**Background**

Post rooms, workshops and public counters stamp documents all day with a round company mark. Light office stamps wear out early in this work, and a separate ink pad is slow. We want a heavy-duty self-inking hand stamp for a round print. It inks its own text plate again after every impression. Stamp shops buy it blank and fit the customer's text plate.

**Goals**

- Print the whole face of the trade's standard round text plate, 45 mm across and 2.3 mm thick, evenly.
- Need at most 25 N to reach the paper, and at most 45 mm of hand travel.
- Take a 100 N push on the paper from a hurried user.
- Last 100,000 prints.
- Let the user see where the print will land and, from above, which text the stamp carries.
- Let the user renew the ink supply without tools or inky fingers, and the shop fit the text plate without dismantling anything. No hand action here may need more than 15 N.
- Still look presentable after five years on a counter, with no finish worn through.

**Constraints**

- Height at most 180 mm, footprint at most 80 x 75 mm, to suit stamp racks.
- Mass at most 200 g, because it is lifted hundreds of times a day.
- Indoor use, with water-based ink and paper dust.
- 100,000 a year, at a factory cost of at most 4 euros without text plate.
- We have a toolroom, a press shop, injection moulding, printing and an assembly hall with welding and bonding. Regular suppliers offer die casting, turning, extrusion, plating, painting, wire and spring work, rubber, foam, paper goods and standard fasteners.

---

### What the hand and the plate ask for

The plate has an area of π x 22.5² = 1,590 mm², so 100 N on the handle gives at most 0.063 MPa on the paper. That is 50 N through each side of the stamp. The return springs must lift the mechanism and press the plate on the ink, yet stay under 25 N at the paper. The top must stay free for a sample of the print, and the front open for a view of the paper.

### Turning a 45 mm plate in 40 mm of travel

The pad lies above the plate and the paper below, so the plate must turn over on the way.

| Choice | Option | Verdict |
|---|---|---|
| Turning | Fixed pin in a groove of the carrier; axle led round the pin by a bowed slot | Chosen: no extra pieces, and the straight ends hold the plate level |
| | Rack and pinion | A half turn in the 23 mm between the straights needs a 7.4 mm pitch radius; the teeth must re-engage in phase, and something else must hold the plate level |
| Return springs | One in each leg | Chosen: the top stays free |
| | One in the centre | Its tube stands on the print sample |
| Frame | ABS in a bare steel skin | Chosen |
| | Die-cast zinc | Six times as heavy as ABS for the same walls, and needs a coating that wears |
| | ABS alone | Cheapest, but scuffs where counter and hands rub |

The axle starts 20 mm above the pin and ends 20 mm below it. In between, the slot bows 4.2 mm forward. The first 8.4 mm are straight, so the plate leaves the pad without wiping, and the last 8.4 mm bring it down level.

The stroke follows from the plate's edge. It comes lowest when the axle is 2.5 mm below the pin and 3.8 mm in front: 28.5 - 2.5 - (9.4 x 2.5 + 22.5 x 3.8)/4.55 = 2 mm above the paper. Each millimetre off the stroke lowers the pin by half a millimetre, so 36 mm would leave no gap. I take 40 mm.

### Fitting the legs beside the plate

From the centre outward, the half width is 23.5 mm to the frame wall, 2.8 mm of wall at the slot, 8.5 mm of leg room and 1.2 mm of steel. That makes 36 mm, or 72 mm overall.

The legs belong to a yoke, an inverted U of two acetal troughs welded together, with a 1 mm steel band over it. They run in ABS collars with 0.2 to 0.3 mm of play a side. The 3 mm axle carries 50 N a side at an arm of 8.2 mm between the middles of cheek and leg: 410 Nmm / 2.65 mm³ = 155 MPa, safe for drawn stainless wire.

Each spring has 95 active coils of 0.45 mm wire, 4.2 mm outside and 125 mm free. Its rate is 81,500 x 0.45⁴ / (8 x 3.75³ x 95) = 0.083 N/mm. Fitted at 89 mm it gives 3.0 N, and at 49 mm 6.3 N. With 0.5 mm wire, 78 coils and 110 mm free, locking the stamp right down for the text plate would take 19 N, 4 N too much. It is long and thin, so a pin inside and the leg around it keep it from buckling.

Without paper the legs land on the feet. On paper the plate arrives 0.9 mm earlier, and 1 mm of foam behind it evens out the pressure.

### Holding it still for ink and text plate

A button in the handle rocks a link inside the yoke, whose two hooks catch at two heights:

- 5.6 mm down, under the collars. The plate is 5.3 mm clear of the pad, and the ink tray slides out to the rear by a pull.
- 37.6 mm down, in notches of the front posts. The plate's seat faces down, and the finished face hangs 1.5 mm above the table, so the shop sticks the plate on from below.

The hooks sit under 40° bevels, so the return springs draw them in. A further push on the handle frees them, and a small spring throws them back.

### Pieces, materials and tools

At 100,000 a year moulds and press tools pay. The cost limit favours one tool for both sides, so collars and feet are alike left and right. It also rules out painting.

| Pieces | Material | Process and what it asks |
|---|---|---|
| Frame halves | ABS | Moulded; parted on the slot, so its edges need no slide |
| Skin | Stainless 304, 1.2 mm | Progressive die; one U with four bends |
| Collars, feet | ABS | Moulded; keys, lugs and screws instead of short snaps |
| Yoke, yoke back | Acetal | Moulded as open troughs, welded ultrasonically on a lap |
| Yoke band | Stainless 304, 1 mm | Blanked, formed, then pierced |
| Carrier | ABS | Moulded; slides for grooves and axle holes; foam tape sticks to ABS, not to acetal |
| Link, button | Acetal | Moulded; slides for hooks and barbs |
| Handle, cover | ABS | Hollow mouldings; polished cavity for the cover |
| Window | PC | Polished mould |
| Ink tray | PP | Moulded cup; PP cloth is heat-sealed over the pad |
| Pad, cloth, foam, card, soles, plate blank | Sheet | Steel-rule die |
| Axle, spring guides | Stainless 304 | Cut or headed from wire |
| Springs | Spring steel | Coiled |

Four 2.2 x 6.5 and two 2.2 x 13 tapping screws are bought.

### Closing the frame round the mechanism

1. Lay the lock spring and link in the yoke back, and weld on the yoke.
2. Add carrier, foam and axle, then band, handle, button and cover.
3. Lower this group into the steel U and drop in the collars.
4. Grease slots and pins. Slide in the rear frame half, then the front half until it latches.
5. Push each spring up its leg on its guide, and screw on the foot. Add the soles.
6. The shop adds the text plate, then the printed card and the window, and last the filled ink tray.

### Check against the brief

| Target | Result |
|---|---|
| 45 mm plate, whole face | Met: 1 mm clear of the opening at the sides |
| Even print | To be tested; the play of pin, axle hole and slot (0.15 + 0.1 + 0.2 mm) at 20 mm can tilt the plate's edge by 0.5 mm, until the paper presses it level |
| 25 N to the paper | Springs 12.5 N; friction to be tested |
| 45 mm travel | Met: 40 mm at most |
| 100 N on the paper | Axle 155 MPa; the rest of the load path to be tested |
| 100,000 prints | To be tested |
| View of place and text | Met: open frame with notches; card under a window, read at a slant past the handle, whole up to 50° above level |
| Ink and plate service, 15 N | No tools or dismantling; the tray's pull ends 11 mm behind the inked cloth. To lock the stamp right down for the plate, the hand works against 2 x 75 mm x 0.083 N/mm = 12.5 N from the return springs; if friction takes more than the 2.5 N left, these must be softer. At rest they push up with 6 N; friction, return, inking and the lock's hold must be tested. Button 4.4 N from its spring (4.6 x 19.2/20.3); tray pull estimated at 6 to 10 N, to be tested |
| Lasting looks | Bare steel and through-coloured ABS; to be tested |
| 180 mm high, 80 x 75 mm | Met: 161 mm, 72 x 67 mm |
| 200 g | Met: 170 g, and a full pad adds at most about 8 g of ink |
| Ink and dust | Stainless steel and PP at the ink; to be tested |
| 4 euros | Not costed; served by shared tools, bare steel, few screws and snap fits. Pieces, tools and assembly must be added up before release |

Weak spots still open, with what each needs before release:

- Pins and grooves are both ABS, because the tape needs an ABS carrier. They depend on grease. So does the slot's 40° slope, which I estimate would jam at a friction near 0.4. If samples wear or stick, steel pins and a gentler slope are needed.
- The carrier's cheeks have only 0.3 mm to the frame at each side; if they rub, they must be thinner.
- If the carrier jams at mid-stroke, I estimate that the band yields from about 80 N. In normal use only the springs resist there, but a hurried user gives 100 N, so the band must be thicker or harder.
- With the lock blocked, the button may yield from about 13 N at its edge; its stem must be thicker. The yoke's crossbar is in doubt from about 14 N sideways on the handle. A 100 N push that leans by 8° gives as much, so it needs a deeper section.
- The foot screws have little plastic around them; their pull-out load must be worked out, and the bosses widened to suit.
- The pad has no seal. The resting plate only covers most of it. If the ink dries, the tray needs a sealing lip.

design.py (build123d, millimetres) builds the pieces and their assembly, and ends with product, the parts list, where each made piece names the folder of its shop programs. Its other words: bodies: what moves as one, the first standing still; joins: how the copies of a body hold; joints: a tree, each at 0 in the pose drawn; after: joints that move first; holds_by: the pair that keeps a setting, or hand, or load; stops: copies that meet at the end of a range; loops: pins that close a linkage; followers: pushed along until they touch; springs: their two ends; order: each copy with the way it comes from, and how far; show: about six seconds of the product at work; comes_out: pulls right out; along: threaded on before the wire is fixed; limbs: a latch, tab or flap that bends as part of its piece; yearly: how many are made in a year; spec: the ratings, loads, sizes and flows of such a product; aside: pushed off its place meanwhile. Part 1 of 2:

FILE: design.py
"""Self-inking stamp with a steel-clad frame and a round die that turns over between pad and paper."""
from functools import cache
from math import cos, radians, sin, sqrt, tan

from build123d import *


DRAFT = 0.6
LEAN = tan(radians(DRAFT))
PLAY = 0.2  # running clearance
FIT = 0.3  # where two moulded pieces must pass: on a pin's diameter, or behind a barb
SEAM = 0.1  # between pieces that stand still
GRIP = 0.1  # interference of the yoke's dowels on the flats of their sockets
BARB = 0.7  # height of the snaps' barbs
GATE_ROOM = 0.6  # kept free over the vestige of a gate
SCREW_D, SCREW_HEAD_D, SCREW_HEAD_H, PILOT_D = 2.2, 4.2, 1.8, 1.75  # ST2.2 pan-head screws for plastics

# Frame and cladding
FRAME_X, CLAD_T, CLAD_R = 36, 1.2, 7
CLAD_Z0, CLAD_Z1, CLAD_END = 2, 66.5, 25.5
BODY_X, BODY_Z0, BODY_Z1 = FRAME_X - CLAD_T, CLAD_Z0 + CLAD_T, CLAD_Z1 - CLAD_T
BOW_Y, BOW_R = 29, 62  # front and rear, in plan
MOUTH_Y, MOUTH_R = 24.5, 42  # print opening
WAIST_Y, WAIST_Z0, WAIST_Z1, FLARE_Z, WAIST_R = 13.8, 17.5, 50, 56.5, 8
WALL_X, TRACK_X, TRACK_W, PLINTH_Z, POST_X = 24.7, 23.5, 6, 7.4, 23
RAIL_Z, RAIL_SLOPE = 4.5, 19
HOUSE_Z0, HOUSE_Z1, HOUSE_R = 54.3, 68, 50
MARK_W, MARK_X = 1, 22.5  # notches by which the print is lined up
CHANNEL_X0, CHANNEL_X1, CHANNEL_Y, FLOOR_Z = 26.3, 33.8, 9.9, 4.7
ROOM_Y, ROOF_Z, RIB_X, PEG_D = 25.6, 66, 15, 1.8
LATCH_X, LATCH_T, LATCH_L = 8.8, 1.9, 12  # the snap arms that tie the halves' roofs
COLLAR_Z0, COLLAR_Z1, COLLAR_Y0, COLLAR_Y1, FLARE_Y = 58.6, 69.3, 10.4, 11.4, 13.2
WING_Y, LUG_X0, LUG_X1, LUG_Y, LUG_Z, CATCH_ANGLE = 11, 27.5, 29.9, 12.5, 63.5, 40
FOOT_Z0, FOOT_Z1, HEEL_Y = 0.4, 10.4, 10.9
FOOT_SCREW_AT, FOOT_SCREW_L, BOSS_W, BOSS_Z, BOSS_ANGLE = (29.3, 13.7, 2.3), 6.5, 4.4, 10.6, 25
BOSS_Y = FOOT_SCREW_AT[1] + 3
SOLE, SOLE_R, SOLE_T, SOLE_AT = (4, 5), 1.5, 0.8, (26.2, 18.2)

# Turning mechanism
STROKE, PIN_Z, PIN_D, AXLE_D = 40, 28.5, 3, 3
AXLE_Z = PIN_Z + STROKE / 2
TURN_ANGLE, TURN_R0, TURN_R1 = 40, 10, 8  # the slot's steepest slope, its run-in and its crest
THROW = (TURN_R0 + TURN_R1) * (1 - cos(radians(TURN_ANGLE)))
DIE_D, DIE_T, FOAM_T, DIE_FACE = 45, 2.3, 1, 9.4  # standard round 45 mm text plate of 2.3 mm stamp rubber
PLATE_D, PLATE_T, PLATE_Z = 45.6, 2.2, DIE_FACE - DIE_T - FOAM_T
RIM_T, RIM_H, RIM_W = 1.1, 1.7, 8  # four lugs centre the text plate
CHEEK_X0, CHEEK_X1, CHEEK_L, HUB_R, HUB_Z, GUSSET_Y = 19.6, 23.2, 23.5, 12.5, -5.2, 6
GROOVE_X, OVERRUN = 21.2, 1  # the slot runs on past the rest position, so that the pad stops the die

# Ink pad and index window
PAD_W, PAD_L, PAD_T, CLOTH_L, CLOTH_T, INKING = 46.4, 48, 4.5, 50.2, 0.5, 0.3
PAD_Z = AXLE_Z + DIE_FACE - INKING
TRAY_T, TRAY_R, PULL_Y, LEAD_IN = 1.2, 24.3, 36.5, 1.5
CLICK_X, CLICK_Y, CLICK_ROOT, CLICK_T, CLICK_ANGLE = 25, 13.3, 21.3, 1.4, 40
TRAY_Z0, TRAY_Z1 = PAD_Z + CLOTH_T, PAD_Z + CLOTH_T + PAD_T + TRAY_T
SLOT_Z0, SLOT_Z1 = TRAY_Z0 - ROOM_Y * LEAN - PLAY / 2, TRAY_Z1 + ROOM_Y * LEAN + PLAY
WINDOW_X, WINDOW_T, LENS_D = 25.4, 1.3, 46
LEDGE_W, LEDGE_H, REAR_Z = 12, 1.3, TRAY_Z1 + 0.3  # the window's barbs and the rim of its rear skirt
WINDOW_EDGE = [(30.2, HOUSE_Z0), (29, 67.3), (26.6, HOUSE_Z1 + WINDOW_T)]
HOUSE_EDGE = [(28.7, HOUSE_Z0 - 1), (27.5, 66.6), (25.5, HOUSE_Z1 + 0.5)]
CARD_D, CARD_T, CARD_Z = 45, 0.3, HOUSE_Z1 + SEAM

# Yoke
BAND_X, BAND_Y, BAND_Z, BAND_T, BAND_R, CROWN_R = 33.5, 9.7, 117.8, 1, 6.5, 300
HUMP_Z, HUMP_R, HUMP_Y, HUMP_SLOPE = 120.5, 90, 6.2, 48
LEG_X, LEG_Y, LEG_Z, BAR_Z, BAR_R = 26.6, 8.3, 44.7, 110.7, 2.5
STRIP_Y0, STRIP_Y1, STRIP_H = -6, 5.5, 0.25
GLIDE_Y, GLIDE_Z = 2.4, 92
YOKE_T, YOKE_IN, SPINE_X, SPINE_Y, SPINE_Z = 1.3, 7.4, 29.7, 2.6, 107
DOWEL_D, DOWEL_AT = 1.7, (30.65, 101)
LAP_T, LAP_L = 0.6, 1  # the step on which the yoke's halves are welded
SHOE_Y, SHOE_Z = -3, 53.2
HANDLE_SCREW_AT, HANDLE_SCREW_L = (6, 2.4), 13
SPRING_D, SPRING_WIRE, SPRING_X, SPRING_Y = 4.2, 0.45, 30.2, 5
GUIDE_D, GUIDE_L, GUIDE_HEAD_D, GUIDE_HEAD_T, GUIDE_CHAMFER = 2.8, 49, 4.4, 1, 0.6
AXLE_L, AXLE_CHAMFER = 2 * (BAND_X - BAND_T - PLAY), 0.3  # captive between the legs of the band
SPRING_Z = CLAD_Z0 + GUIDE_HEAD_T
SPRING_L = GLIDE_Z - SPRING_Z

# Lock
PIVOT_Y, PIVOT_Z, PIVOT_D, LOCK_ANGLE = -3.3, 95, 2.4, 4
LOCK_STROKE, LOCKED = 7.2, 5.6  # the hooks pass under the collars, and rise into their bevels
LOCK_STEP, NOTCH_Y = 32, 11.7  # so much lower, notches in the posts hold the die face down
LINK_Y0, LINK_Y1, LINK_T, LINK_Z, HOOK_Y, HOOK_Z, HOOK_H = -4.8, -0.4, 1.4, 114.4, -9.3, 64.8, 5.5
LOCK_SPRING_D, LOCK_SPRING_WIRE, LOCK_SPRING_Z = 3.4, 0.4, 114.2
LOCK_SPRING_L = YOKE_IN - LINK_Y1
LOCK_ROOM = LOCK_SPRING_D / 2 + 0.5  # kept free round the spring's axis, where it passes the yoke back's flange
BUTTON_X, BUTTON_Y, BUTTON_T, BUTTON_Z0, BUTTON_Z1 = 7.4, -14.9, 2.4, 114.2, 119
STEM_X, STEM_H, STEM_Z, STEM_END, BOSS_X, ARM_T = 1.4, 1.6, 115.3, LINK_Y0 + 1.5, 2.8, 1.3
NOSE_L, NOSE_T = 3, 0.5  # the arms' tips taper outside, to spread between the roots of the screw bosses

# Handle
GRIP_X, GRIP_Z, GRIP_R, HANDLE_T, SIDE_DRAFT = 14.3, 153, 85, 1.9, 1
NECK_ROWS = [(111, 10.1, 12, 2), (116, 10.6, 12.6, 2.5), (120.5, 10.7, 12.6, 3), (125, 10.4, 11.8, 4)]  # z, half width, rear, corner
GRIP_ROWS = [(129.5, 11.8), (135, 13.6), (141, 14.9), (147, 15.3), (152, 14.8), (156, 13.6), (159.5, 11.4), (163, 7.6)]  # z, rear
SKIRT_Z, DECK_Z, HANDLE_REAR, FACE_SAG = 112.4, 127.6, 18, 2.4
HANDLE_FACE = [(-14.1, SKIRT_Z, 0), (-15.6, 121.9, 1), (-12.2, 123.9, 0.5), (-14, DECK_Z - 0.7, 0)]  # y, z, share of the sag by which z drops
COVER_SEAM = [(-12.8, DECK_Z), (-13.4, 141), (-12.3, 153.5)]
TOP_Z = 161.1  # a flat on the crown, on which the stamp stands upside down
COVER_R, COVER_TILT, COVER_L, BEZEL_W, BEZEL_H, COVER_CROWN, PANEL_Z = 5, 2, 46, 2.5, 2.6, 0.7, 130.6
CLIP_X, CLIP_Y, TAB_X, TAB_Y, TAB_Z0, TAB_Z1 = 3, -3.5, 6, 8, 157, 159


def both(points):
    """A closed outline from its right half."""
    return points + [(-u, v) for u, v in reversed(points) if u]


def outline(points, radii=None):
    """A polygon with corners rounded as {index: radius}."""
    with BuildSketch(mode=Mode.PRIVATE) as s:
        Polygon(*points, align=None)
        for i, r in (radii or {}).items():
            fillet(s.vertices().sort_by_distance((*points[i], 0))[0], r)
    return s.face()


def rect(u0, u1, v0, v1):
    return outline([(u0, v0), (u1, v0), (u1, v1), (u0, v1)])


def disc(u, v, d):
    return Face(Wire.make_circle(d / 2)).moved(Location((u, v)))


def oval(width, length):
    with BuildSketch(mode=Mode.PRIVATE) as s:
        SlotOverall(length, width, rotation=90)
    return s.face()


def diamond(u, v, w):
    return outline([(u - w / 2, v), (u, v - w / 2), (u + w / 2, v), (u, v + w / 2)])


def socket(u, v, d):
    """A hexagonal seat for a round peg, which crushes its flats."""
    with BuildSketch(mode=Mode.PRIVATE) as s:
        with Locations((u, v)):
            RegularPolygon((d - GRIP) / 2, 6, major_radius=False, rotation=30)
    return s.face()


def prism(face, axis, start, end, taper=0):
    """The face, drawn in (y, z), (x, z) or (x, y), run along that axis; with taper it narrows toward the end."""
    plane = {"x": Plane.YZ.offset(start), "y": Plane.XZ.offset(-start), "z": Plane.XY.offset(start)}[axis]
    way = Vector(*(float(a == axis) for a in "xyz")) * (end - start)
    solid = Solid.extrude(plane * face, way)
    walls = [f for f in solid.faces() if abs(f.normal_at().dot(way)) < 1e-6]
    return solid.draft(walls, Plane(plane.origin, z_dir=way), taper) if taper else solid


def pair(solid):
    """The right-hand feature and its left-hand twin."""
    return [solid, solid.mirror(Plane.YZ)]


def four(solid):
    """The feature at all four corners."""
    return pair(solid) + pair(solid.mirror(Plane.XZ))


def bow(x, apex=BOW_Y, radius=BOW_R):
    return apex - radius + sqrt(radius**2 - x**2)


def bowed(edge, radius):
    """All that lies behind a front which is bowed in plan; edge is its line (apex, z) from the bottom up."""
    centre = radius - edge[0][0]
    face = Plane.YZ * outline([(centre, edge[0][1]), *((-y, z) for y, z in edge), (centre, edge[-1][1])])
    return Solid.revolve(face, 360, Axis((0, centre, 0), (0, 0, 1))).rotate(Axis((0, centre, 0), (0, 0, 1)), 180)


def upright(apex, radius):
    return bowed([(apex, -5), (apex, 75)], radius)


def hoop(inset):
    """The frame seen from the front, inset from the cladding's outside."""
    x = FRAME_X - inset
    return outline(both([(x, CLAD_Z0 + inset), (x, CLAD_Z1 - inset)]), dict.fromkeys(range(4), CLAD_R - inset))


def arch(x, z, r, z0=LEG_Z):
    """The yoke seen from the front: upright sides, a crowned top and round corners."""
    crown = CROWN_R - BAND_Z + z
    with BuildSketch(mode=Mode.PRIVATE) as s:
        with BuildLine():
            Polyline((-x, bow(x, z, crown)), (-x, z0), (x, z0), (x, bow(x, z, crown)))
            ThreePointArc((x, bow(x, z, crown)), (0, z), (-x, bow(x, z, crown)))
        make_face()
        fillet(s.vertices().sort_by(Axis.Y)[-2:], r)
    return s.face()


def band_arch(inset, z0=LEG_Z):
    return arch(BAND_X - inset, BAND_Z - inset, BAND_R - inset, z0)


def leg_arch(outset, z0=LEG_Z - 5):
    return arch(LEG_X + outset, BAR_Z + outset, BAR_R + outset, z0)


# ---------------------------------------------------------------- frame

def track(below=0, above=0):
    """The axle's path in (y, z), lengthened at its ends: straight at both, bowed to the front round the turning pin."""
    with BuildLine(mode=Mode.PRIVATE) as path:
        run = Line((0, AXLE_Z - STROKE - below), (0, PIN_Z - (TURN_R0 + TURN_R1) * sin(radians(TURN_ANGLE))))
        for r, angle in ((TURN_R0, TURN_ANGLE), (TURN_R1, -2 * TURN_ANGLE), (TURN_R0, TURN_ANGLE)):
            run = JernArc(run @ 1, run % 1, r, angle)
        Line(run @ 1, (0, AXLE_Z + above))
    return path.wire()


def track_band(width, below, above):
    return Face(track(below, above).offset_2d(width / 2))


def track_island():
    """The wall inside the bow, which belongs to the rear half."""
    arcs = track().edges().filter_by(GeomType.CIRCLE).sort_by(Axis.Y)
    ends = Wire(arcs).vertices().sort_by(Axis.Y)
    return Face(Wire([*arcs, Edge.make_line(ends[0], ends[-1])]))


def post_side(x):
    """The front edge of a post: outside it follows the cladding, inside it lies further back."""
    edge = bow(FRAME_X - CLAD_T / 2)
    rows = {POST_X: [(19, 1), (11.7, 16), (11.7, 50.5), (17, 53), (26, 54)],
            BODY_X: [(edge + 3.9, 1), (WAIST_Y, WAIST_Z0), (WAIST_Y, WAIST_Z1), (edge, FLARE_Z), (26, 57.5)]}[x]
    points = [(-y, z) for y, z in rows] + [(-26, COLLAR_Z1), (0, COLLAR_Z1), (0, 1)]
    return (Plane.YZ.offset(x) * outline(points, {1: WAIST_R, 2: WAIST_R / 2, 3: 2})).outer_wire()


def frame_opening(x):
    """The opening between the posts, which widens toward the front."""
    grow = (BOW_Y + 1) * LEAN
    return prism(rect(-x - grow, x + grow, PLINTH_Z - grow, HOUSE_Z0 + grow), "y", -BOW_Y - 1, 0, DRAFT)


def pad_slot():
    """The way of the tray: ledges below it, two ribs above it."""
    points = [(TRACK_X, HOUSE_Z0 - 1), (TRACK_X, SLOT_Z0), (WALL_X, SLOT_Z0), (WALL_X, SLOT_Z1), (22.2, ROOF_Z),
              (RIB_X + 2.5, ROOF_Z), (RIB_X + 1.8, SLOT_Z1), (RIB_X - 1.8, SLOT_Z1), (RIB_X - 2.5, ROOF_Z)]
    return prism(outline(both(points)), "y", 0, -BOW_Y - 1, DRAFT)


def side_marks():
    """The print's middle, notched into the sides of the opening."""
    return pair(prism(diamond(TRACK_X, 0, MARK_W), "z", 0, RAIL_Z))


def rail_marks():
    """The print's width, notched into the rails."""
    return four(prism(diamond(MARK_X, bow(MARK_X), MARK_W), "z", 0, PLINTH_Z))


@cache
def frame_rooms():
    """The hollows of a frame half, all open toward the seam: leg channels, print opening and pad slot. The steel closes the channels' sides, and the feet their ends."""
    pocket = [(0, 0), (-17.5, 0), (-CHANNEL_Y + 1, 18), (-CHANNEL_Y + 1, 50.5), (-12, 52), (-17, 57.3), (-23, 58.5), (-23, 70), (0, 70)]
    side = outline([(CHANNEL_X0, FLOOR_Z), (CHANNEL_X1, FLOOR_Z), (CHANNEL_X1, BODY_Z1 - 1.5), (CHANNEL_X0, BODY_Z1 - 1.5)], {1: 5, 2: 5})
    with BuildPart(mode=Mode.PRIVATE) as post:
        add(prism(side, "y", 0, -23, DRAFT))
        add(prism(outline(pocket), "x", 0, FRAME_X), mode=Mode.INTERSECT)
        add(upright(BOW_Y - 2, BOW_R - 2), mode=Mode.INTERSECT)
        add(prism(rect(WALL_X, FRAME_X, 0, BOSS_Z), "y", -23, 0, DRAFT), mode=Mode.SUBTRACT)  # boss for the foot's screw, from wall to wall
        for x, z in ((LUG_X1 + 1.4, WAIST_Z1), (FRAME_X, LUG_Z - 1.5)):  # rib that holds the collar's lug in, and its root
            add(prism(rect(LUG_X1, x, z, COLLAR_Z1), "y", -23, 0, DRAFT), mode=Mode.SUBTRACT)
        add(prism(rect(CHANNEL_X0, FRAME_X, 0, COLLAR_Z1), "y", 0, -CHANNEL_Y, DRAFT))
        add(prism(rect(CHANNEL_X0, FRAME_X, COLLAR_Z0 - PLAY, COLLAR_Z1), "y", 0, -WING_Y - SEAM, DRAFT))
    mouth = prism(rect(-TRACK_X, TRACK_X, 0, PLINTH_Z + 0.5), "y", 0, -BOW_Y, DRAFT) & upright(MOUTH_Y, MOUTH_R)
    return [*pair(post.part.solid()), mouth, pad_slot() & upright(ROOM_Y, HOUSE_R - 3), *side_marks()]


def screw_land():
    """The patch under a post of the front half, in plan; it has no draft, so that the foot clamps the steel flat on it."""
    return rect(POST_X, FOOT_SCREW_AT[0] + BOSS_W / 2, -BOSS_Y - 1, 0)


def screw_pilots():
    x, y, z = FOOT_SCREW_AT
    return pair(prism(disc(x, -y, PILOT_D), "z", 0, z + FOOT_SCREW_L + 0.7))


@cache
def frame_half(rear):
    """What both halves have in common, lying toward the front."""
    house = [(WINDOW_X, FLARE_Z), (WINDOW_X, CLAD_Z1 - SEAM), (23.9, CLAD_Z1 - SEAM), (23.9, 67.3), (23.2, HOUSE_Z1)]
    rail = [(BOW_Y + 1, 0), (BOW_Y + 1, RAIL_Z - tan(radians(RAIL_SLOPE))), (BOW_Y - 7, RAIL_Z + 7 * tan(radians(RAIL_SLOPE)))]
    rib = rect(-TRACK_W / 2, 1, 0, COLLAR_Z1) if rear else track_band(TRACK_W, STROKE / 2, STROKE / 2)
    ledge_z = (REAR_Z if rear else HOUSE_Z0) + LEDGE_H + FIT
    with BuildPart(mode=Mode.PRIVATE) as skin:
        add(prism(hoop(CLAD_T), "y", 0, -BOW_Y - 1, DRAFT))
        add(prism(outline(both(house)), "y", 0, -BOW_Y - 1, DRAFT))
        add(pair(prism(screw_land(), "z", 0, FLOOR_Z) & prism(hoop(CLAD_T), "y", 0, -BOW_Y)))
        add(upright(BOW_Y, BOW_R), mode=Mode.INTERSECT)
    with BuildPart(mode=Mode.PRIVATE) as half:
        add(pair(Solid.make_loft([post_side(POST_X), post_side(BODY_X)], ruled=True)))
        add(bowed(rail, BOW_R + 1))
        add(prism(rect(-POST_X - 1, POST_X + 1, HOUSE_Z0 - 1, COLLAR_Z1), "y", 0, -BOW_Y - 1))
        add(skin.part, mode=Mode.INTERSECT)
        add(frame_opening(TRACK_X), mode=Mode.SUBTRACT)
        add(frame_opening(WALL_X) - prism(rib, "x", -FRAME_X, FRAME_X), mode=Mode.SUBTRACT)
        add(prism(rect(-CLAD_END, CLAD_END, HOUSE_Z0 - 0.9, HOUSE_Z1 + 0.4), "y", -WAIST_Y, -BOW_Y - 1) - bowed(HOUSE_EDGE, HOUSE_R - WINDOW_T), mode=Mode.SUBTRACT)
        add(prism(rect(-LEDGE_W / 2 - PLAY, LEDGE_W / 2 + PLAY, HOUSE_Z0, ledge_z), "y", -ROOM_Y + 1, -BOW_Y - 1), mode=Mode.SUBTRACT)  # for the window's ledge
        add(frame_rooms() + screw_pilots() + rail_marks(), mode=Mode.SUBTRACT)
        add(prism(diamond(0, RAIL_Z, MARK_W / 2), "y", -BOW_Y - 1, -MOUTH_Y + 1).rotate(Axis((0, -BOW_Y, RAIL_Z), (1, 0, 0)), RAIL_SLOPE), mode=Mode.SUBTRACT)  # centre mark
    return half.part


def track_slots():
    return pair(prism(track_band(AXLE_D + 2 * PLAY, SEAM, OVERRUN), "x", POST_X, CHANNEL_X0 + 1))


def front_cuts():
    """Axle slots, the sockets of the rear half's pegs, and a recess for the tray's gate in the wall that stops the tray."""
    recess = prism(rect(-2.5, 2.5, TRAY_Z0 + PAD_T - GATE_ROOM, SLOT_Z1), "y", 1 - ROOM_Y, -ROOM_Y - GATE_ROOM)
    return track_slots() + pair(prism(track_island(), "x", POST_X, CHANNEL_X0 + 1)) + pair(prism(disc(RIB_X, ROOF_Z, PEG_D + PLAY), "y", 0, -4.5)) + [recess]


def lock_notches():
    """Undercut notches in the front channel walls, which catch the lock's hooks near the end of the stroke."""
    z, rise = COLLAR_Z0 - LOCK_STEP, tan(radians(CATCH_ANGLE))
    points = [(1 - CHANNEL_Y, z - rise), (-NOTCH_Y, z + (NOTCH_Y - CHANNEL_Y) * rise), (-NOTCH_Y, z - HOOK_H), (1 - CHANNEL_Y, z - HOOK_H - 4.5)]
    return pair(prism(outline(points), "x", FRAME_X, LEG_X + YOKE_T - PLAY, DRAFT))


def latch_slots():
    """Slots in the front roof, under the index card, with the shoulders that the latches snap behind."""
    x0, x1, x2 = LATCH_X - LATCH_T - BARB - PLAY, LATCH_X + SEAM, LATCH_X + BARB + 2 * PLAY
    points = [(x0, 0), (x1, 0), (x1, -LATCH_L), (x2, -LATCH_L), (x2, -LATCH_L - 3.5), (x0, -LATCH_L - 3.5)]
    return pair(prism(outline(points), "z", ROOF_Z - 0.5, COLLAR_Z1))


def latches():
    y, tip = -LATCH_L - SEAM / 2, LATCH_X + SEAM + BARB
    arm = [(LATCH_X - LATCH_T, 0), (LATCH_X, 0), (LATCH_X, y), (tip, y), (tip - SEAM / 2, y - 0.6), (LATCH_X - 0.4, y - 3), (LATCH_X - LATCH_T + 0.4, y - 3)]
    return pair(prism(outline(arm), "z", ROOF_Z, HOUSE_Z1) & prism(rect(0, RIB_X, ROOF_Z, HOUSE_Z1), "y", 0, y - 3, DRAFT))


def rear_cuts():
    """Axle slots, and the grooves that the tray clicks into."""
    x, y = CLICK_X + SEAM, CLICK_Y + 0.2
    groove = outline([(TRAY_R, 0), (x + y * LEAN, 0), (x, y), (TRAY_R, y + (x - TRAY_R) / tan(radians(CLICK_ANGLE)))])
    return track_slots() + pair(prism(groove, "z", 0, TRAY_Z1 + 1) & prism(rect(0, BODY_X, SLOT_Z0, SLOT_Z1), "y", 0, CLICK_Y + 2, DRAFT))


def tray_mouth():
    return (pad_slot() & prism(rect(-CLAD_END, CLAD_END, 0, REAR_Z), "y", -WAIST_Y, -BOW_Y - 1)).rotate(Axis.Z, 180)

def mouth_flare():
    """Leads the tray in between the walls and up onto the ledges."""
    rims = [(Plane.XZ.offset(-y) * rect(-x, x, z, REAR_Z - SEAM)).outer_wire() for y, x, z in ((16.5, TRAY_R + SEAM, TRAY_Z0), (23.5, WINDOW_X, TRAY_Z0 - 2.5))]
    return Solid.make_loft(rims, ruled=True)

def make_frame_front():
    with BuildPart() as frame:
        add(frame_half(False))
        add(front_cuts() + lock_notches() + latch_slots(), mode=Mode.SUBTRACT)
    return frame.part


def make_frame_rear():
    with BuildPart() as frame:
        add(frame_half(True).rotate(Axis.Z, 180))
        add(pair(prism(track_island(), "x", TRACK_X, CHANNEL_X0)))
        add(pair(prism(disc(0, PIN_Z, PIN_D), "x", GROOVE_X + PLAY, WALL_X)))  # turning pins
        add(pair(prism(disc(RIB_X, ROOF_Z, PEG_D), "y", 1, -4)))
        add(latches())
        add(rear_cuts() + [tray_mouth(), mouth_flare()], mode=Mode.SUBTRACT)
    return frame.part


def clad_corner():
    """Stations round a bend of the cladding: angle from the side, and half width there."""
    middle = CLAD_R - CLAD_T / 2
    return [(a, bow(FRAME_X - CLAD_R + middle * cos(radians(a)))) for a in range(0, 91, 15)]


def clad_side():
    """The waisted side of the cladding in (y, z), between its bends."""
    edge, z0, z1 = bow(FRAME_X - CLAD_T / 2), CLAD_Z0 + CLAD_R, CLAD_Z1 - CLAD_R
    points = both([(edge, z0), (WAIST_Y, WAIST_Z0), (WAIST_Y, WAIST_Z1), (edge, FLARE_Z), (edge, z1)])
    return outline(points, {1: WAIST_R, 2: WAIST_R / 2, 3: 2, 6: 2, 7: WAIST_R / 2, 8: WAIST_R})


def lens(apex, radius):
    """A plan that is bowed alike at front and rear."""
    return (disc(0, radius - apex, 2 * radius) & disc(0, apex - radius, 2 * radius)).face()


def collar_notch():
    """The gap between two ears of the cladding, in (y, z)."""
    z = COLLAR_Z0 + (CLAD_Z1 + 0.8 - COLLAR_Z0) * (WING_Y - COLLAR_Y0) / (COLLAR_Y1 - COLLAR_Y0)
    return outline(both([(COLLAR_Y0 + PLAY, COLLAR_Z0 - PLAY), (WING_Y + PLAY, z), (WING_Y + PLAY, COLLAR_Z1)]))


def foot_window(gap):
    """Where a foot reaches through the steel: up the side, and wider in the base for its screws."""
    x, z, a = FRAME_X - CLAD_R, CLAD_Z0 + CLAD_R, radians(BOSS_ANGLE)
    base = outline([(CHANNEL_X0 - gap, 0), (x + gap + z * tan(a), 0), (x + gap, z), (CHANNEL_X0 - gap, z)])
    return prism(base, "y", -BOSS_Y - gap, BOSS_Y + gap) + prism(rect(-HEEL_Y - gap, HEEL_Y + gap, 0, FOOT_Z1 + gap), "x", x, FRAME_X + 1)


def make_cladding():
    """One steel U with a closed base ring and four ears; the frame halves slide into it from front and rear."""
    x = FRAME_X - CLAD_R
    with BuildPart(mode=Mode.PRIVATE) as side:
        add(prism(clad_side(), "x", BODY_X, FRAME_X))
        add(prism((lens(BOW_Y, BOW_R) & rect(CLAD_END, x, -BOW_Y, BOW_Y)).face(), "z", BODY_Z1, CLAD_Z1))
        for z, way in ((CLAD_Z1 - CLAD_R, 1), (CLAD_Z0 + CLAD_R, -1)):
            ring = prism(disc(x, z, 2 * CLAD_R) - disc(x, z, 2 * (CLAD_R - CLAD_T)), "y", -BOW_Y, BOW_Y)
            rims = [Wire.make_polygon([(x + r * cos(radians(a)), y, z + way * r * sin(radians(a)))
                                       for r, y in ((CLAD_R - 2, -w), (CLAD_R + 1, -w), (CLAD_R + 1, w), (CLAD_R - 2, w))]) for a, w in clad_corner()]
            add(ring & Solid.make_loft(rims))
        add(prism(collar_notch(), "x", 0, FRAME_X), mode=Mode.SUBTRACT)
        add(prism(rect(LUG_X0 - SEAM, LUG_X1 + PLAY, -LUG_Y - SEAM, LUG_Y + SEAM), "z", LUG_Z, COLLAR_Z1), mode=Mode.SUBTRACT)  # the ears hook on the collar's keys
    with BuildPart() as clad:
        add(prism((lens(BOW_Y, BOW_R) & rect(-x, x, -BOW_Y - 1, BOW_Y + 1)).face(), "z", CLAD_Z0, BODY_Z0))
        add(pair(side.part.solid()))
        add([prism(print_opening(), "z", 0, BODY_Z0), *pair(foot_window(PLAY)), *side_marks(), *rail_marks()], mode=Mode.SUBTRACT)
    return clad.part


def print_opening():
    return (lens(MOUTH_Y, MOUTH_R) & rect(-TRACK_X, TRACK_X, -BOW_Y, BOW_Y)).face()


def collar_room():
    """The leg's way through a collar, and the bevels under its lugs that the lock hooks catch on."""
    y = CHANNEL_Y + (CHANNEL_X1 - CLAD_END) * LEAN
    points = both([(FLARE_Y, COLLAR_Z0 - 2), (FLARE_Y, COLLAR_Z0 + (FLARE_Y - y) * tan(radians(CATCH_ANGLE))), (y, COLLAR_Z0), (y, COLLAR_Z1 + 1)])
    return prism(outline(points), "x", CLAD_END, CHANNEL_X1 - SEAM, DRAFT)


def collar_flare():
    """The blend from a collar's side down onto the ear."""
    rims = [(Plane.XZ.offset(-y) * outline([(CLAD_END + SEAM, LUG_Z - 1), (x, LUG_Z - 1), (x, z), (CLAD_END + SEAM, z)], {2: r})).outer_wire()
            for y, x, z, r in ((WING_Y - 0.4, FRAME_X - 0.8, COLLAR_Z1 - 0.3, 4), (FLARE_Y, FRAME_X - 3.5, CLAD_Z1 + 0.5, 3))]
    return Solid.make_loft(rims, ruled=True)


def make_collar():
    """It drops into the steel's notch: its keys hook the ears, and the frame halves then close over its lugs."""
    cap = outline(both([(COLLAR_Y0, COLLAR_Z0), (COLLAR_Y1, CLAD_Z1 + 0.8), (COLLAR_Y1 - 0.5, COLLAR_Z1)]))
    with BuildPart() as collar:
        add(prism(cap, "x", CLAD_END + SEAM, FRAME_X, DRAFT))
        add([collar_flare(), collar_flare().mirror(Plane.XZ)])
        add([prism(hoop(-SEAM), "y", way * WING_Y, way * BOW_Y) for way in (1, -1)], mode=Mode.SUBTRACT)
        add(prism(rect(CLAD_END, CHANNEL_X0 + PLAY, 0, BODY_Z1 + SEAM), "y", -BOW_Y, BOW_Y), mode=Mode.SUBTRACT)
        add(prism(rect(CHANNEL_X0 + PLAY, CHANNEL_X1 - SEAM, COLLAR_Z0, BODY_Z1), "y", -WING_Y, WING_Y) & prism(hoop(CLAD_T), "y", -BOW_Y, BOW_Y))
        add([prism(rect(LUG_X0, LUG_X1, z0, z1), "y", -LUG_Y, LUG_Y) for z0, z1 in ((COLLAR_Z0, LUG_Z), (BODY_Z1, CLAD_Z1 + PLAY))])  # lugs and keys
        add(collar_room(), mode=Mode.SUBTRACT)
        add(prism(outline([(FRAME_X + 0.2, 66.5), (FRAME_X + 0.2, 70), (FRAME_X - 0.7, 70)]), "y", -BOW_Y, BOW_Y), mode=Mode.SUBTRACT)
    return collar.part


def foot_holes():
    """Counterbores and holes for a foot's screws."""
    x, y, z = FOOT_SCREW_AT
    return [prism(disc(x, way * y, d), "z", 0, top) for way in (1, -1) for d, top in ((SCREW_HEAD_D + PLAY, z), (SCREW_D + SEAM, FLOOR_Z))]


def make_foot():
    """Screwed to both frame halves, with the steel between. It plugs the leg's channel, seats the spring and stops the stroke."""
    plan = [(22.5, TRACK_X), (21.3, FRAME_X - CLAD_R), (14, 32.4), (12, 32.4)]
    side = both([(11.8, FOOT_Z0), (12, CLAD_Z0), (11.8, 4.5), (HEEL_Y - SEAM, 5.5), (HEEL_Y - 0.3, FOOT_Z1)])
    x, y = CHANNEL_X0 + PLAY, CHANNEL_Y - SEAM
    back = [(x, FOOT_Z0), (FRAME_X - 1, FOOT_Z0), (FRAME_X, CLAD_Z0), (FRAME_X - 0.09, FOOT_Z1), (x, FOOT_Z1)]
    base = outline([(x, y) for y, x in both(plan)])
    with BuildPart() as foot:
        add(prism(base, "z", FOOT_Z0, BODY_Z0))
        add(prism((base & rect(x, FRAME_X, -BOSS_Y, BOSS_Y)).face(), "z", BODY_Z0, FLOOR_Z))  # the screws' boss stays within the base, so that it draws
        add(prism(outline(side, {4: 1.5, 5: 1.5}), "x", x, FRAME_X) & prism(outline(back), "y", -BOW_Y, BOW_Y))
        add(prism(hoop(0), "y", -BOW_Y, BOW_Y) - foot_window(0), mode=Mode.SUBTRACT)
        add([prism(hoop(CLAD_T), "y", way * y, way * BOW_Y) for way in (1, -1)], mode=Mode.SUBTRACT)
        add(prism(rect(0, BODY_X + SEAM, -CHANNEL_Y, CHANNEL_Y), "z", FOOT_Z1, SPRING_Z, DRAFT) - prism(rect(0, SPRING_X + 1.8, -BOW_Y, BOW_Y), "z", 0, FLOOR_Z), mode=Mode.SUBTRACT)  # the leg's room
        add(prism(outline(both([(9, 0), (3, 1.4)])), "x", BODY_X - 2, FRAME_X), mode=Mode.SUBTRACT)
        add(prism(rect(x + 1.5, BODY_X - 2.8, -1.3, 1.3), "z", CLAD_Z0, FLOOR_Z), mode=Mode.SUBTRACT)
        add(foot_holes() + side_marks(), mode=Mode.SUBTRACT)
        for way in (1, -1):
            add(prism(disc(SPRING_X, way * SPRING_Y, GUIDE_HEAD_D + PLAY), "z", CLAD_Z0, FLOOR_Z), mode=Mode.SUBTRACT)  # for the guide's head
            add(make_sole().moved(Location((SOLE_AT[0], way * SOLE_AT[1], 0))), mode=Mode.SUBTRACT)
    return foot.part


def screw(length):
    with BuildPart() as bolt:
        Cylinder(SCREW_HEAD_D / 2, SCREW_HEAD_H, align=(Align.CENTER, Align.CENTER, Align.MIN))
        chamfer(bolt.edges().sort_by(Axis.Z)[-1], 0.7)
        Cylinder(SCREW_D / 2, length, align=(Align.CENTER, Align.CENTER, Align.MAX))
        chamfer(bolt.edges().sort_by(Axis.Z)[0], 0.9)
        with Locations((0, 0, SCREW_HEAD_H)):
            Box(2, 0.5, 2, mode=Mode.SUBTRACT)
            Box(0.5, 2, 2, mode=Mode.SUBTRACT)
    return bolt.part


def make_foot_screw():
    return screw(FOOT_SCREW_L)


def make_handle_screw():
    return screw(HANDLE_SCREW_L)


def make_sole():
    with BuildPart() as sole:
        with BuildSketch():
            RectangleRounded(*SOLE, SOLE_R)
        extrude(amount=SOLE_T)
    return sole.part


# ---------------------------------------------------------------- index window and ink pad

def housing_top(edge, radius):
    return bowed(edge, radius) & bowed(edge, radius).rotate(Axis.Z, 180)


def window_room():
    inside = [(24, 0), (24, 67.4), (23.4, HOUSE_Z1)]
    edge = [(y + SEAM, z) for y, z in HOUSE_EDGE]
    room = housing_top(edge, HOUSE_R - WINDOW_T) & prism(outline(both([(WINDOW_X + 1, 0), (WINDOW_X + 1, CLAD_Z1 - SEAM), (24, CLAD_Z1 - SEAM), *inside[1:]])), "y", -35, 35)
    return room + prism(disc(0, 0, CARD_D + 2 * PLAY), "z", HOUSE_Z1 - 1, CARD_Z + CARD_T)


def hook_window():
    """The opening that the mould needs above the index window's rear hook."""
    rear = HOUSE_EDGE[1][0]
    return prism(rect(-LEDGE_W / 2 - PLAY, LEDGE_W / 2 + PLAY, rear - 1.2, rear + 0.35), "z", HOUSE_Z1 + 2, REAR_Z + LEDGE_H, 1)


def make_index_window():
    """The rear skirt is short and hooks under the housing; the long front skirt springs over it."""
    sides = [(CLAD_END - PLAY, HOUSE_Z0), (CLAD_END - PLAY - 0.15, HOUSE_Z1), (WINDOW_X - 1.5, HOUSE_Z1 + WINDOW_T)]
    front, rear = HOUSE_EDGE[0][0] - 0.3, HOUSE_EDGE[1][0] + 0.1
    with BuildPart() as window:
        add(housing_top(WINDOW_EDGE, HOUSE_R))
        add(prism(outline(both(sides)), "y", -35, 35), mode=Mode.INTERSECT)
        add(prism(rect(0, 35, 0, REAR_Z), "x", -35, 35), mode=Mode.SUBTRACT)
        add([window_room(), hook_window()], mode=Mode.SUBTRACT)
        with Locations((0, 0, HOUSE_Z1 + WINDOW_T)):
            Cone(LENS_D / 2, LENS_D / 2 - 0.6, 0.3, align=(Align.CENTER, Align.CENTER, Align.MIN))
        ledge, hook = ([(way * (y + run), z + rise) for run, rise in ((0.6, 0), (0.1, 0), (-BARB, LEDGE_H - 0.4), (-BARB, LEDGE_H), (0.6, LEDGE_H))]
                       for way, y, z in ((-1, front, HOUSE_Z0), (1, rear, REAR_Z)))
        add([prism(outline(barb), "x", -LEDGE_W / 2, LEDGE_W / 2) for barb in (ledge, hook)])
    return window.part


def sheet(face, t):
    with BuildPart() as blank:
        extrude(face, amount=t)
    return blank.part


def make_index_card():
    return sheet(disc(0, 0, CARD_D), CARD_T)


def make_ink_pad():
    return sheet(oval(PAD_W, PAD_L), PAD_T)


def make_face_cloth():
    """Longer than the pad: it is sealed to the cup's rim, and keeps the pad in."""
    return sheet(oval(PAD_W, CLOTH_L), CLOTH_T)


def make_mounting_foam():
    return sheet(disc(0, 0, DIE_D), FOAM_T)


def make_die():
    return sheet(disc(0, 0, DIE_D), DIE_T)


def make_pad_tray():
    """An upturned cup under a plate, with two click arms, a fascia and a ribbed pull at the rear; z = 0 is its rim."""
    top, half, nose = TRAY_Z1 - TRAY_Z0, TRAY_R - 1.2, -17
    fascia = (lens(29, HOUSE_R) - lens(29 - TRAY_T, HOUSE_R - TRAY_T)) & rect(-half, half, 0, 35)
    plate = (disc(0, HOUSE_R - 3 - ROOM_Y, 2 * (HOUSE_R - 3)) & disc(0, 29 - HOUSE_R, 2 * HOUSE_R)) & rect(-TRAY_R, TRAY_R, -35, 35)
    x, tip, ramp = TRAY_R - CLICK_T, CLICK_Y - 1.3, (CLICK_X - TRAY_R) / tan(radians(CLICK_ANGLE))
    gap = [(x - 1, CLICK_ROOT), (x - 1, tip - 0.3), (x - 0.3, tip - 1), (TRAY_R, tip - 1), (TRAY_R, tip), (x, tip), (x, CLICK_ROOT)]  # frees a click arm
    arm = [(x, tip), (TRAY_R, tip), (CLICK_X, CLICK_Y - 0.2), (CLICK_X, CLICK_Y + 0.3), (TRAY_R, CLICK_Y + 0.3 + ramp),
           (TRAY_R, CLICK_ROOT + 1.3), (x - 2, CLICK_ROOT + 2.6), (x - 2, CLICK_ROOT), (x, CLICK_ROOT)]
    with BuildPart() as tray:
        add(prism(plate.face(), "z", PAD_T, top))
        add(bowed([(ROOM_Y + 1, 0), (ROOM_Y + 1, top - 0.9), (ROOM_Y - 3, top + 0.3)], HOUSE_R - 2), mode=Mode.INTERSECT)
        add(prism(outline([(-8, 28), (8, 28), (7, PULL_Y), (-7, PULL_Y)], {2: 1.5, 3: 1.5}), "z", PAD_T, top))
        add(prism(rect(-5.5, 5.5, PULL_Y - TRAY_T, PULL_Y), "z", PAD_T - 2, top + 1))
        add(prism(oval(2 * TRAY_R, 2 * TRAY_R + PAD_L - PAD_W), "z", PAD_T, 0, DRAFT))
        add(pair(prism(rect(half, TRAY_R, nose, tip - 1.5), "z", PAD_T, 0, DRAFT)))  # runners on the frame's ledges
        add(prism(oval(PAD_W, PAD_L), "z", 0, PAD_T, DRAFT), mode=Mode.SUBTRACT)
        add(prism(fascia.face(), "z", PAD_T, HOUSE_Z0 + 0.3 - TRAY_Z0, 1))
        add(pair(prism(outline(gap), "z", PAD_T, top)), mode=Mode.SUBTRACT)
        add(pair(prism(outline(arm), "z", PAD_T, top)) + pair(prism(outline(arm), "z", PAD_T, 0, DRAFT)))
        add(pair(prism(outline([(nose, 0), (nose + 2 * LEAD_IN, 0), (nose, LEAD_IN)]), "x", half, WALL_X)), mode=Mode.SUBTRACT)
        add(pair(prism(outline([(TRAY_R, nose), (TRAY_R - LEAD_IN, nose - 2 * LEAD_IN), (TRAY_R, nose - 2 * LEAD_IN)]), "z", 0, top)), mode=Mode.SUBTRACT)
    return tray.part


# ---------------------------------------------------------------- die carrier

def cheek_pockets():
    """What the side cores take out of a cheek: axle hole, groove for the turning pin, and two pockets."""
    with BuildSketch(mode=Mode.PRIVATE) as groove:
        with Locations((0, -THROW - CHEEK_L / 2 + 0.1)):
            SlotCenterToCenter(CHEEK_L, PIN_D + FIT, rotation=90)
        add(diamond(0, -CHEEK_L, PIN_D + 2.5))  # lead-in
    pockets = [outline([(way * y, z) for y, z in ((3.4, 2), (9.2, 2), (10.4, -8), (9, -17), (6, -21.5), (3.4, -21.5))]) for way in (1, -1)]
    return [prism(disc(0, 0, AXLE_D + PLAY), "x", HUB_R - 2.5, CHEEK_X1 + 1),
            *(prism(face, "x", GROOVE_X, CHEEK_X1 + 1) for face in (groove.face(), *pockets))]


def make_carrier():
    """Built about the axle, with the platform up."""
    z0 = PLATE_Z - PLATE_T
    cheek = both([(8.3, -CHEEK_L), (11, -17), (12.7, -7), (11.2, -5), (11.2, z0 + 0.5)])
    gusset = [(HUB_R - 3, z0), (HUB_R - 3, HUB_Z), (HUB_R - 1, HUB_Z), (CHEEK_X0 + 0.5, HUB_Z - 6.5), (CHEEK_X0 + 0.5, z0)]
    with BuildPart() as carrier:
        add(prism(disc(0, 0, 2 * HUB_R), "z", z0, HUB_Z, DRAFT))
        with BuildPart(mode=Mode.PRIVATE) as side:
            add(prism(outline(cheek, {0: 4, 1: 20, 2: 2, 7: 2, 8: 20, 9: 4}), "x", CHEEK_X0 - 0.4, CHEEK_X1, DRAFT))
            add(prism(outline([(0, z0 + 1), (CHEEK_X0 - 0.3, z0 + 1), (CHEEK_X0 + 0.02, -CHEEK_L - 1), (0, -CHEEK_L - 1)]), "y", -15, 15), mode=Mode.SUBTRACT)
            for way in (1, -1):
                add(prism(rect(0, CHEEK_X1, way * GUSSET_Y - 0.8, way * GUSSET_Y + 0.8), "z", z0, HUB_Z - 7, DRAFT) & prism(outline(gusset), "y", -15, 15))
        add(pair(side.part.solid()))
        add(prism(disc(0, 0, 2 * HUB_R - 3.2), "z", HUB_Z - 1, z0, DRAFT), mode=Mode.SUBTRACT)
        with BuildSketch(Plane.XY.offset(z0)):
            Circle(PLATE_D / 2)
            Rectangle(2 * CHEEK_X1, 2 * 11.2)
            with Locations((0, PLATE_D / 2), (0, -PLATE_D / 2)):  # marks to set the text square by
                Rectangle(0.6, 0.6, rotation=45, mode=Mode.SUBTRACT)
        extrude(amount=PLATE_T)
        with BuildSketch(Plane.XY.offset(z0)):
            Rectangle(2 * PLATE_D, RIM_W, rotation=45)
            Rectangle(2 * PLATE_D, RIM_W, rotation=-45)
            Circle(DIE_D / 2 + SEAM + RIM_T, mode=Mode.INTERSECT)
            Circle(DIE_D / 2 + SEAM, mode=Mode.SUBTRACT)
        extrude(amount=PLATE_T + RIM_H, taper=DRAFT)
        add([s for one in cheek_pockets() for s in pair(one)], mode=Mode.SUBTRACT)
    return carrier.part


def make_axle():
    with BuildPart() as axle:
        Cylinder(AXLE_D / 2, AXLE_L, rotation=(0, 90, 0))
        chamfer(axle.edges().filter_by(GeomType.CIRCLE), AXLE_CHAMFER)
    return axle.part


# ---------------------------------------------------------------- yoke

def hump(inset):
    """The swelling of the band under the handle."""
    y, run = HUMP_Y - inset * tan(radians(HUMP_SLOPE / 2)), 5 / tan(radians(HUMP_SLOPE))
    section = Plane.YZ * outline(both([(y + run, HUMP_Z - inset - 5), (y, HUMP_Z - inset)]), {1: 2.2 - inset, 2: 2.2 - inset})
    axis = Axis((0, 0, HUMP_Z - HUMP_R), (0, 1, 0))
    return Solid.revolve(section.rotate(axis, -17.5), 35, axis)


@cache
def band_form(inset, y=BAND_Y, z0=LEG_Z):
    """All that lies within the band's outside (inset 0) or its inside."""
    return prism(band_arch(inset, z0), "y", -y, y) + (hump(inset) & prism(rect(-BAND_X, BAND_X, BAR_Z, HUMP_Z + 1), "y", -y, y))


def handle_holes(d, z0, z1):
    return pair(prism(disc(*HANDLE_SCREW_AT, d), "z", z0, z1))


def handle_pilots():
    return handle_holes(PILOT_D, DECK_Z - HANDLE_SCREW_L - 0.6, HUMP_Z)


def glide(gap=0):
    """Where the yoke's plastic shows through the band, in (y, z)."""
    return outline([(GLIDE_Y - gap, LEG_Z - 10 * gap), (BAND_Y + 10 * gap, LEG_Z - 10 * gap), (BAND_Y + 10 * gap, GLIDE_Z + gap), (GLIDE_Y - gap, GLIDE_Z + gap)], {3: 1.5})


def make_yoke_band():
    with BuildPart() as band:
        add(band_form(0))
        add(band_form(BAND_T, BAND_Y + 1, LEG_Z - 1), mode=Mode.SUBTRACT)
        add(prism(glide(PLAY), "x", -BAND_X, BAND_X), mode=Mode.SUBTRACT)
        add(handle_holes(SCREW_D + 2 * PLAY, BAR_Z, HUMP_Z + 1), mode=Mode.SUBTRACT)
    return band.part

def yoke_face():
    """The yoke's front face, which slopes in toward the opening."""
    rims = [(Plane.XZ.offset(y) * leg_arch(out)).outer_wire() for y, out in ((LEG_Y, STRIP_H), (BAND_Y, 4.6))]
    with BuildPart(mode=Mode.PRIVATE) as face:
        add(prism(band_arch(BAND_T), "y", -YOKE_IN, -BAND_Y))
        add(Solid.make_loft(rims, ruled=True), mode=Mode.SUBTRACT)
    return face.part

def axle_slots():
    """Level slots in which the axle shifts; closed at both ends, to bear the yoke's snap back."""
    with BuildSketch(mode=Mode.PRIVATE) as slot:
        with Locations((-THROW / 2, AXLE_Z)):
            SlotCenterToCenter(THROW, AXLE_D + PLAY)
    return pair(prism(slot.face(), "x", LEG_X - 1, 2 * BAND_X))


def pivot_seats():
    """Seats of the link's pivots, which flare toward the rear."""
    r, y, flare = (PIVOT_D + FIT) / 2, PIVOT_Y + BAND_Y, BAND_Y * LEAN
    seat = disc(PIVOT_Y, PIVOT_Z, 2 * r) + outline([(PIVOT_Y, PIVOT_Z - r), (y, PIVOT_Z - r - flare), (y, PIVOT_Z + r + flare), (PIVOT_Y, PIVOT_Z + r)])
    return pair(prism(seat.face(), "x", SPINE_X - 0.1, BAND_X))


def yoke_windows():
    """For the lock's hooks and the button's stem."""
    hook = rect(LEG_X + YOKE_T + 0.05, SPINE_X - 0.05, HOOK_Z - HOOK_H - 0.3, HOOK_Z + 0.8)
    stem = outline(both([(BOSS_X + ARM_T + BARB, z) for z in (STEM_Z - STEM_H / 2 - 2 * PLAY, BAND_Z)]))
    return [prism(face, "y", -YOKE_IN, -BAND_Y - 1) for face in (hook, hook.mirror(Plane.YZ), stem)]


def weld_lap():
    """The step all along the seam of the yoke's inner wall: a shear joint for ultrasonic welding."""
    return prism(leg_arch(YOKE_T, LEG_Z), "y", STRIP_Y1 - LAP_L, STRIP_Y1) - prism(leg_arch(YOKE_T - LAP_T), "y", 0, YOKE_IN)


def spring_mouths():
    """Lead-ins at the legs' ends, which ride down over the coils."""
    r = SPRING_D / 2 + 0.7
    return pair(prism(rect(SPRING_X - r, SPRING_X + r, SPRING_Y - r, SPRING_Y + r), "z", LEG_Z, LEG_Z + 2, 20))


def make_yoke():
    """A trough that is open to the rear: front face, inner wall, and a spine in each leg that bears on the axle and guides the spring."""
    depth = (STRIP_Y1 + YOKE_IN) * LEAN
    wall = [(Plane.XZ.offset(-y) * leg_arch(YOKE_T - out, LEG_Z)).outer_wire() for y, out in ((-YOKE_IN, 0), (STRIP_Y1, depth))]
    opening = [(Plane.XZ.offset(-y) * leg_arch(out)).outer_wire() for y, out in ((STRIP_Y0, depth), (STRIP_Y1, 0))]
    x = BAND_X - BAND_T
    bearing = [(SPINE_X + 0.5, LEG_Z), (x, LEG_Z), (x, SHOE_Z), (SPINE_X + 0.5, SHOE_Z + 4)]  # widens the spine on the axle and backs the band's tip
    with BuildPart() as yoke:
        add(yoke_face())
        add(Solid.make_loft(wall, ruled=True))
        add(Solid.make_loft(opening, ruled=True), mode=Mode.SUBTRACT)
        add(prism(leg_arch(STRIP_H), "y", STRIP_Y0, -BAND_Y), mode=Mode.SUBTRACT)
        add(pair(prism(rect(SPINE_X, SPINE_X + YOKE_T, LEG_Z, SPINE_Z), "y", -YOKE_IN, SPINE_Y, DRAFT)))
        add(pair(prism(outline(bearing), "y", -YOKE_IN, SPINE_Y, DRAFT)))
        add(pair(prism(disc(*DOWEL_AT, DOWEL_D + 0.2), "y", -YOKE_IN, SPINE_Y, DRAFT)))
        add(pair(prism(disc(*DOWEL_AT, DOWEL_D), "y", SPINE_Y, SPINE_Y + 3)))
        add(pair(prism(rect(9, 9 + YOKE_T, BAR_Z + 1, LOCK_SPRING_Z - 1), "y", -YOKE_IN, LINK_Y0)))  # the link rests on these
        add(axle_slots() + pivot_seats() + yoke_windows() + spring_mouths() + [weld_lap()], mode=Mode.SUBTRACT)
    return yoke.part


def make_yoke_back():
    """Closes the yoke; carries the spring seats, the glides, the shoes that hold the band's tips in, and the bosses for the handle's screws."""
    stop_y = PIVOT_Y + (LINK_Y1 - PIVOT_Y) * cos(radians(LOCK_ANGLE)) + (LINK_Z - PIVOT_Z) * sin(radians(LOCK_ANGLE))
    x0, x1 = HANDLE_SCREW_AT[0] - BOSS_W / 2, HANDLE_SCREW_AT[0] + BOSS_W / 2
    inner, shoe, ceiling = LEG_X + YOKE_T + SEAM, BODY_X - PLAY, LOCK_SPRING_Z + LOCK_ROOM
    bridge = rect(-HANDLE_SCREW_AT[0], HANDLE_SCREW_AT[0], ceiling, ceiling + YOKE_T)
    with BuildPart(mode=Mode.PRIVATE) as boss:  # its root stops the link
        add(prism(rect(BOSS_X + ARM_T + 2 * PLAY, x1, BAR_Z + YOKE_T + 1, BAND_Z), "y", YOKE_IN, stop_y, DRAFT))
        add(prism(rect(x0, x1, STEM_Z + STEM_H / 2 + FIT, HUMP_Z), "y", YOKE_IN, HANDLE_SCREW_AT[1] - BOSS_W / 2, DRAFT))
        add(band_form(BAND_T), mode=Mode.INTERSECT)
    with BuildPart() as back:
        add(yoke_face().rotate(Axis.Z, 180))
        add(prism(leg_arch(YOKE_T, LEG_Z), "y", STRIP_Y1, YOKE_IN))
        add(prism(leg_arch(STRIP_H), "y", STRIP_Y1, BAND_Y), mode=Mode.SUBTRACT)
        add([weld_lap(), *pair(boss.part.solid())])
        add(prism(band_arch(BAND_T, DOWEL_AT[1]), "y", STRIP_Y1 - LAP_L, YOKE_IN) - prism(band_arch(BAND_T + YOKE_T), "y", 0, YOKE_IN))  # flange under the band
        add(prism(bridge, "y", BAND_Y, STRIP_Y1 - LAP_L, DRAFT) & band_form(BAND_T))  # it steps over the lock spring, from boss to boss
        add(prism(rect(-LOCK_ROOM, LOCK_ROOM, LOCK_SPRING_Z, ceiling), "y", STRIP_Y1 - LAP_L, YOKE_IN, DRAFT), mode=Mode.SUBTRACT)  # the spring's way to its seat
        with BuildPart(mode=Mode.PRIVATE) as side:
            add(prism(rect(BAND_X - BAND_T, BAND_X, LEG_Z, GLIDE_Z), "y", YOKE_IN, BAND_Y))
            add(prism(rect(BAND_X - BAND_T - 0.05, BAND_X, LEG_Z, GLIDE_Z), "y", YOKE_IN, GLIDE_Y, DRAFT))
            add(prism(glide(), "x", 0, BAND_X), mode=Mode.INTERSECT)
            add(prism(rect(BAND_X - FIT, shoe, LEG_Z, SHOE_Z), "y", YOKE_IN, GLIDE_Y, DRAFT))  # the shoe runs on the cladding
            for z0, z1 in ((LEG_Z, AXLE_Z - AXLE_D / 2 - SEAM), (AXLE_Z + AXLE_D / 2 + SEAM, SHOE_Z)):  # its fingers lap the band; the axle goes in between them
                add(prism(rect(BAND_X, shoe, z0, z1), "y", YOKE_IN, SHOE_Y, DRAFT))
            add(prism(rect(inner, BAND_X - BAND_T, GLIDE_Z, GLIDE_Z + 2), "y", YOKE_IN, SPINE_Y + SEAM, DRAFT))  # spring seat
            add(prism(rect(SPINE_X, SPINE_X + 1.8, PIVOT_Z - PIVOT_D / 2, PIVOT_Z + PIVOT_D / 2), "y", YOKE_IN, PIVOT_Y + PIVOT_D / 2 + PLAY, DRAFT))  # keeps the pivot in
            add(prism(disc(*DOWEL_AT, 3.7), "y", YOKE_IN, SPINE_Y, DRAFT))
            add(prism(socket(*DOWEL_AT, DOWEL_D), "y", SPINE_Y, SPINE_Y + 3.5), mode=Mode.SUBTRACT)
        add([s for one in side.solids() for s in pair(one)])
        add(prism(disc(0, LOCK_SPRING_Z, LOCK_SPRING_D - 1), "y", YOKE_IN, YOKE_IN - 2))
        add(handle_pilots() + spring_mouths(), mode=Mode.SUBTRACT)
    return back.part


def spring(d, wire, length):
    with BuildPart() as coil:
        with BuildSketch():
            Circle(d / 2)
            Circle(d / 2 - wire, mode=Mode.SUBTRACT)
        extrude(amount=length)
    return coil.part


def make_return_spring():
    return spring(SPRING_D, SPRING_WIRE, SPRING_L)


def make_lock_spring():
    return spring(LOCK_SPRING_D, LOCK_SPRING_WIRE, LOCK_SPRING_L)


def make_spring_guide():
    """A pin on whose head the spring stands, in a pocket of the foot; its tip always reaches into the leg."""
    with BuildPart() as pin:
        Cylinder(GUIDE_HEAD_D / 2, GUIDE_HEAD_T, align=(Align.CENTER, Align.CENTER, Align.MIN))
        Cylinder(GUIDE_D / 2, GUIDE_L, align=(Align.CENTER, Align.CENTER, Align.MIN))
        chamfer(pin.edges().sort_by(Axis.Z)[-1], GUIDE_CHAMFER)
    return pin.part
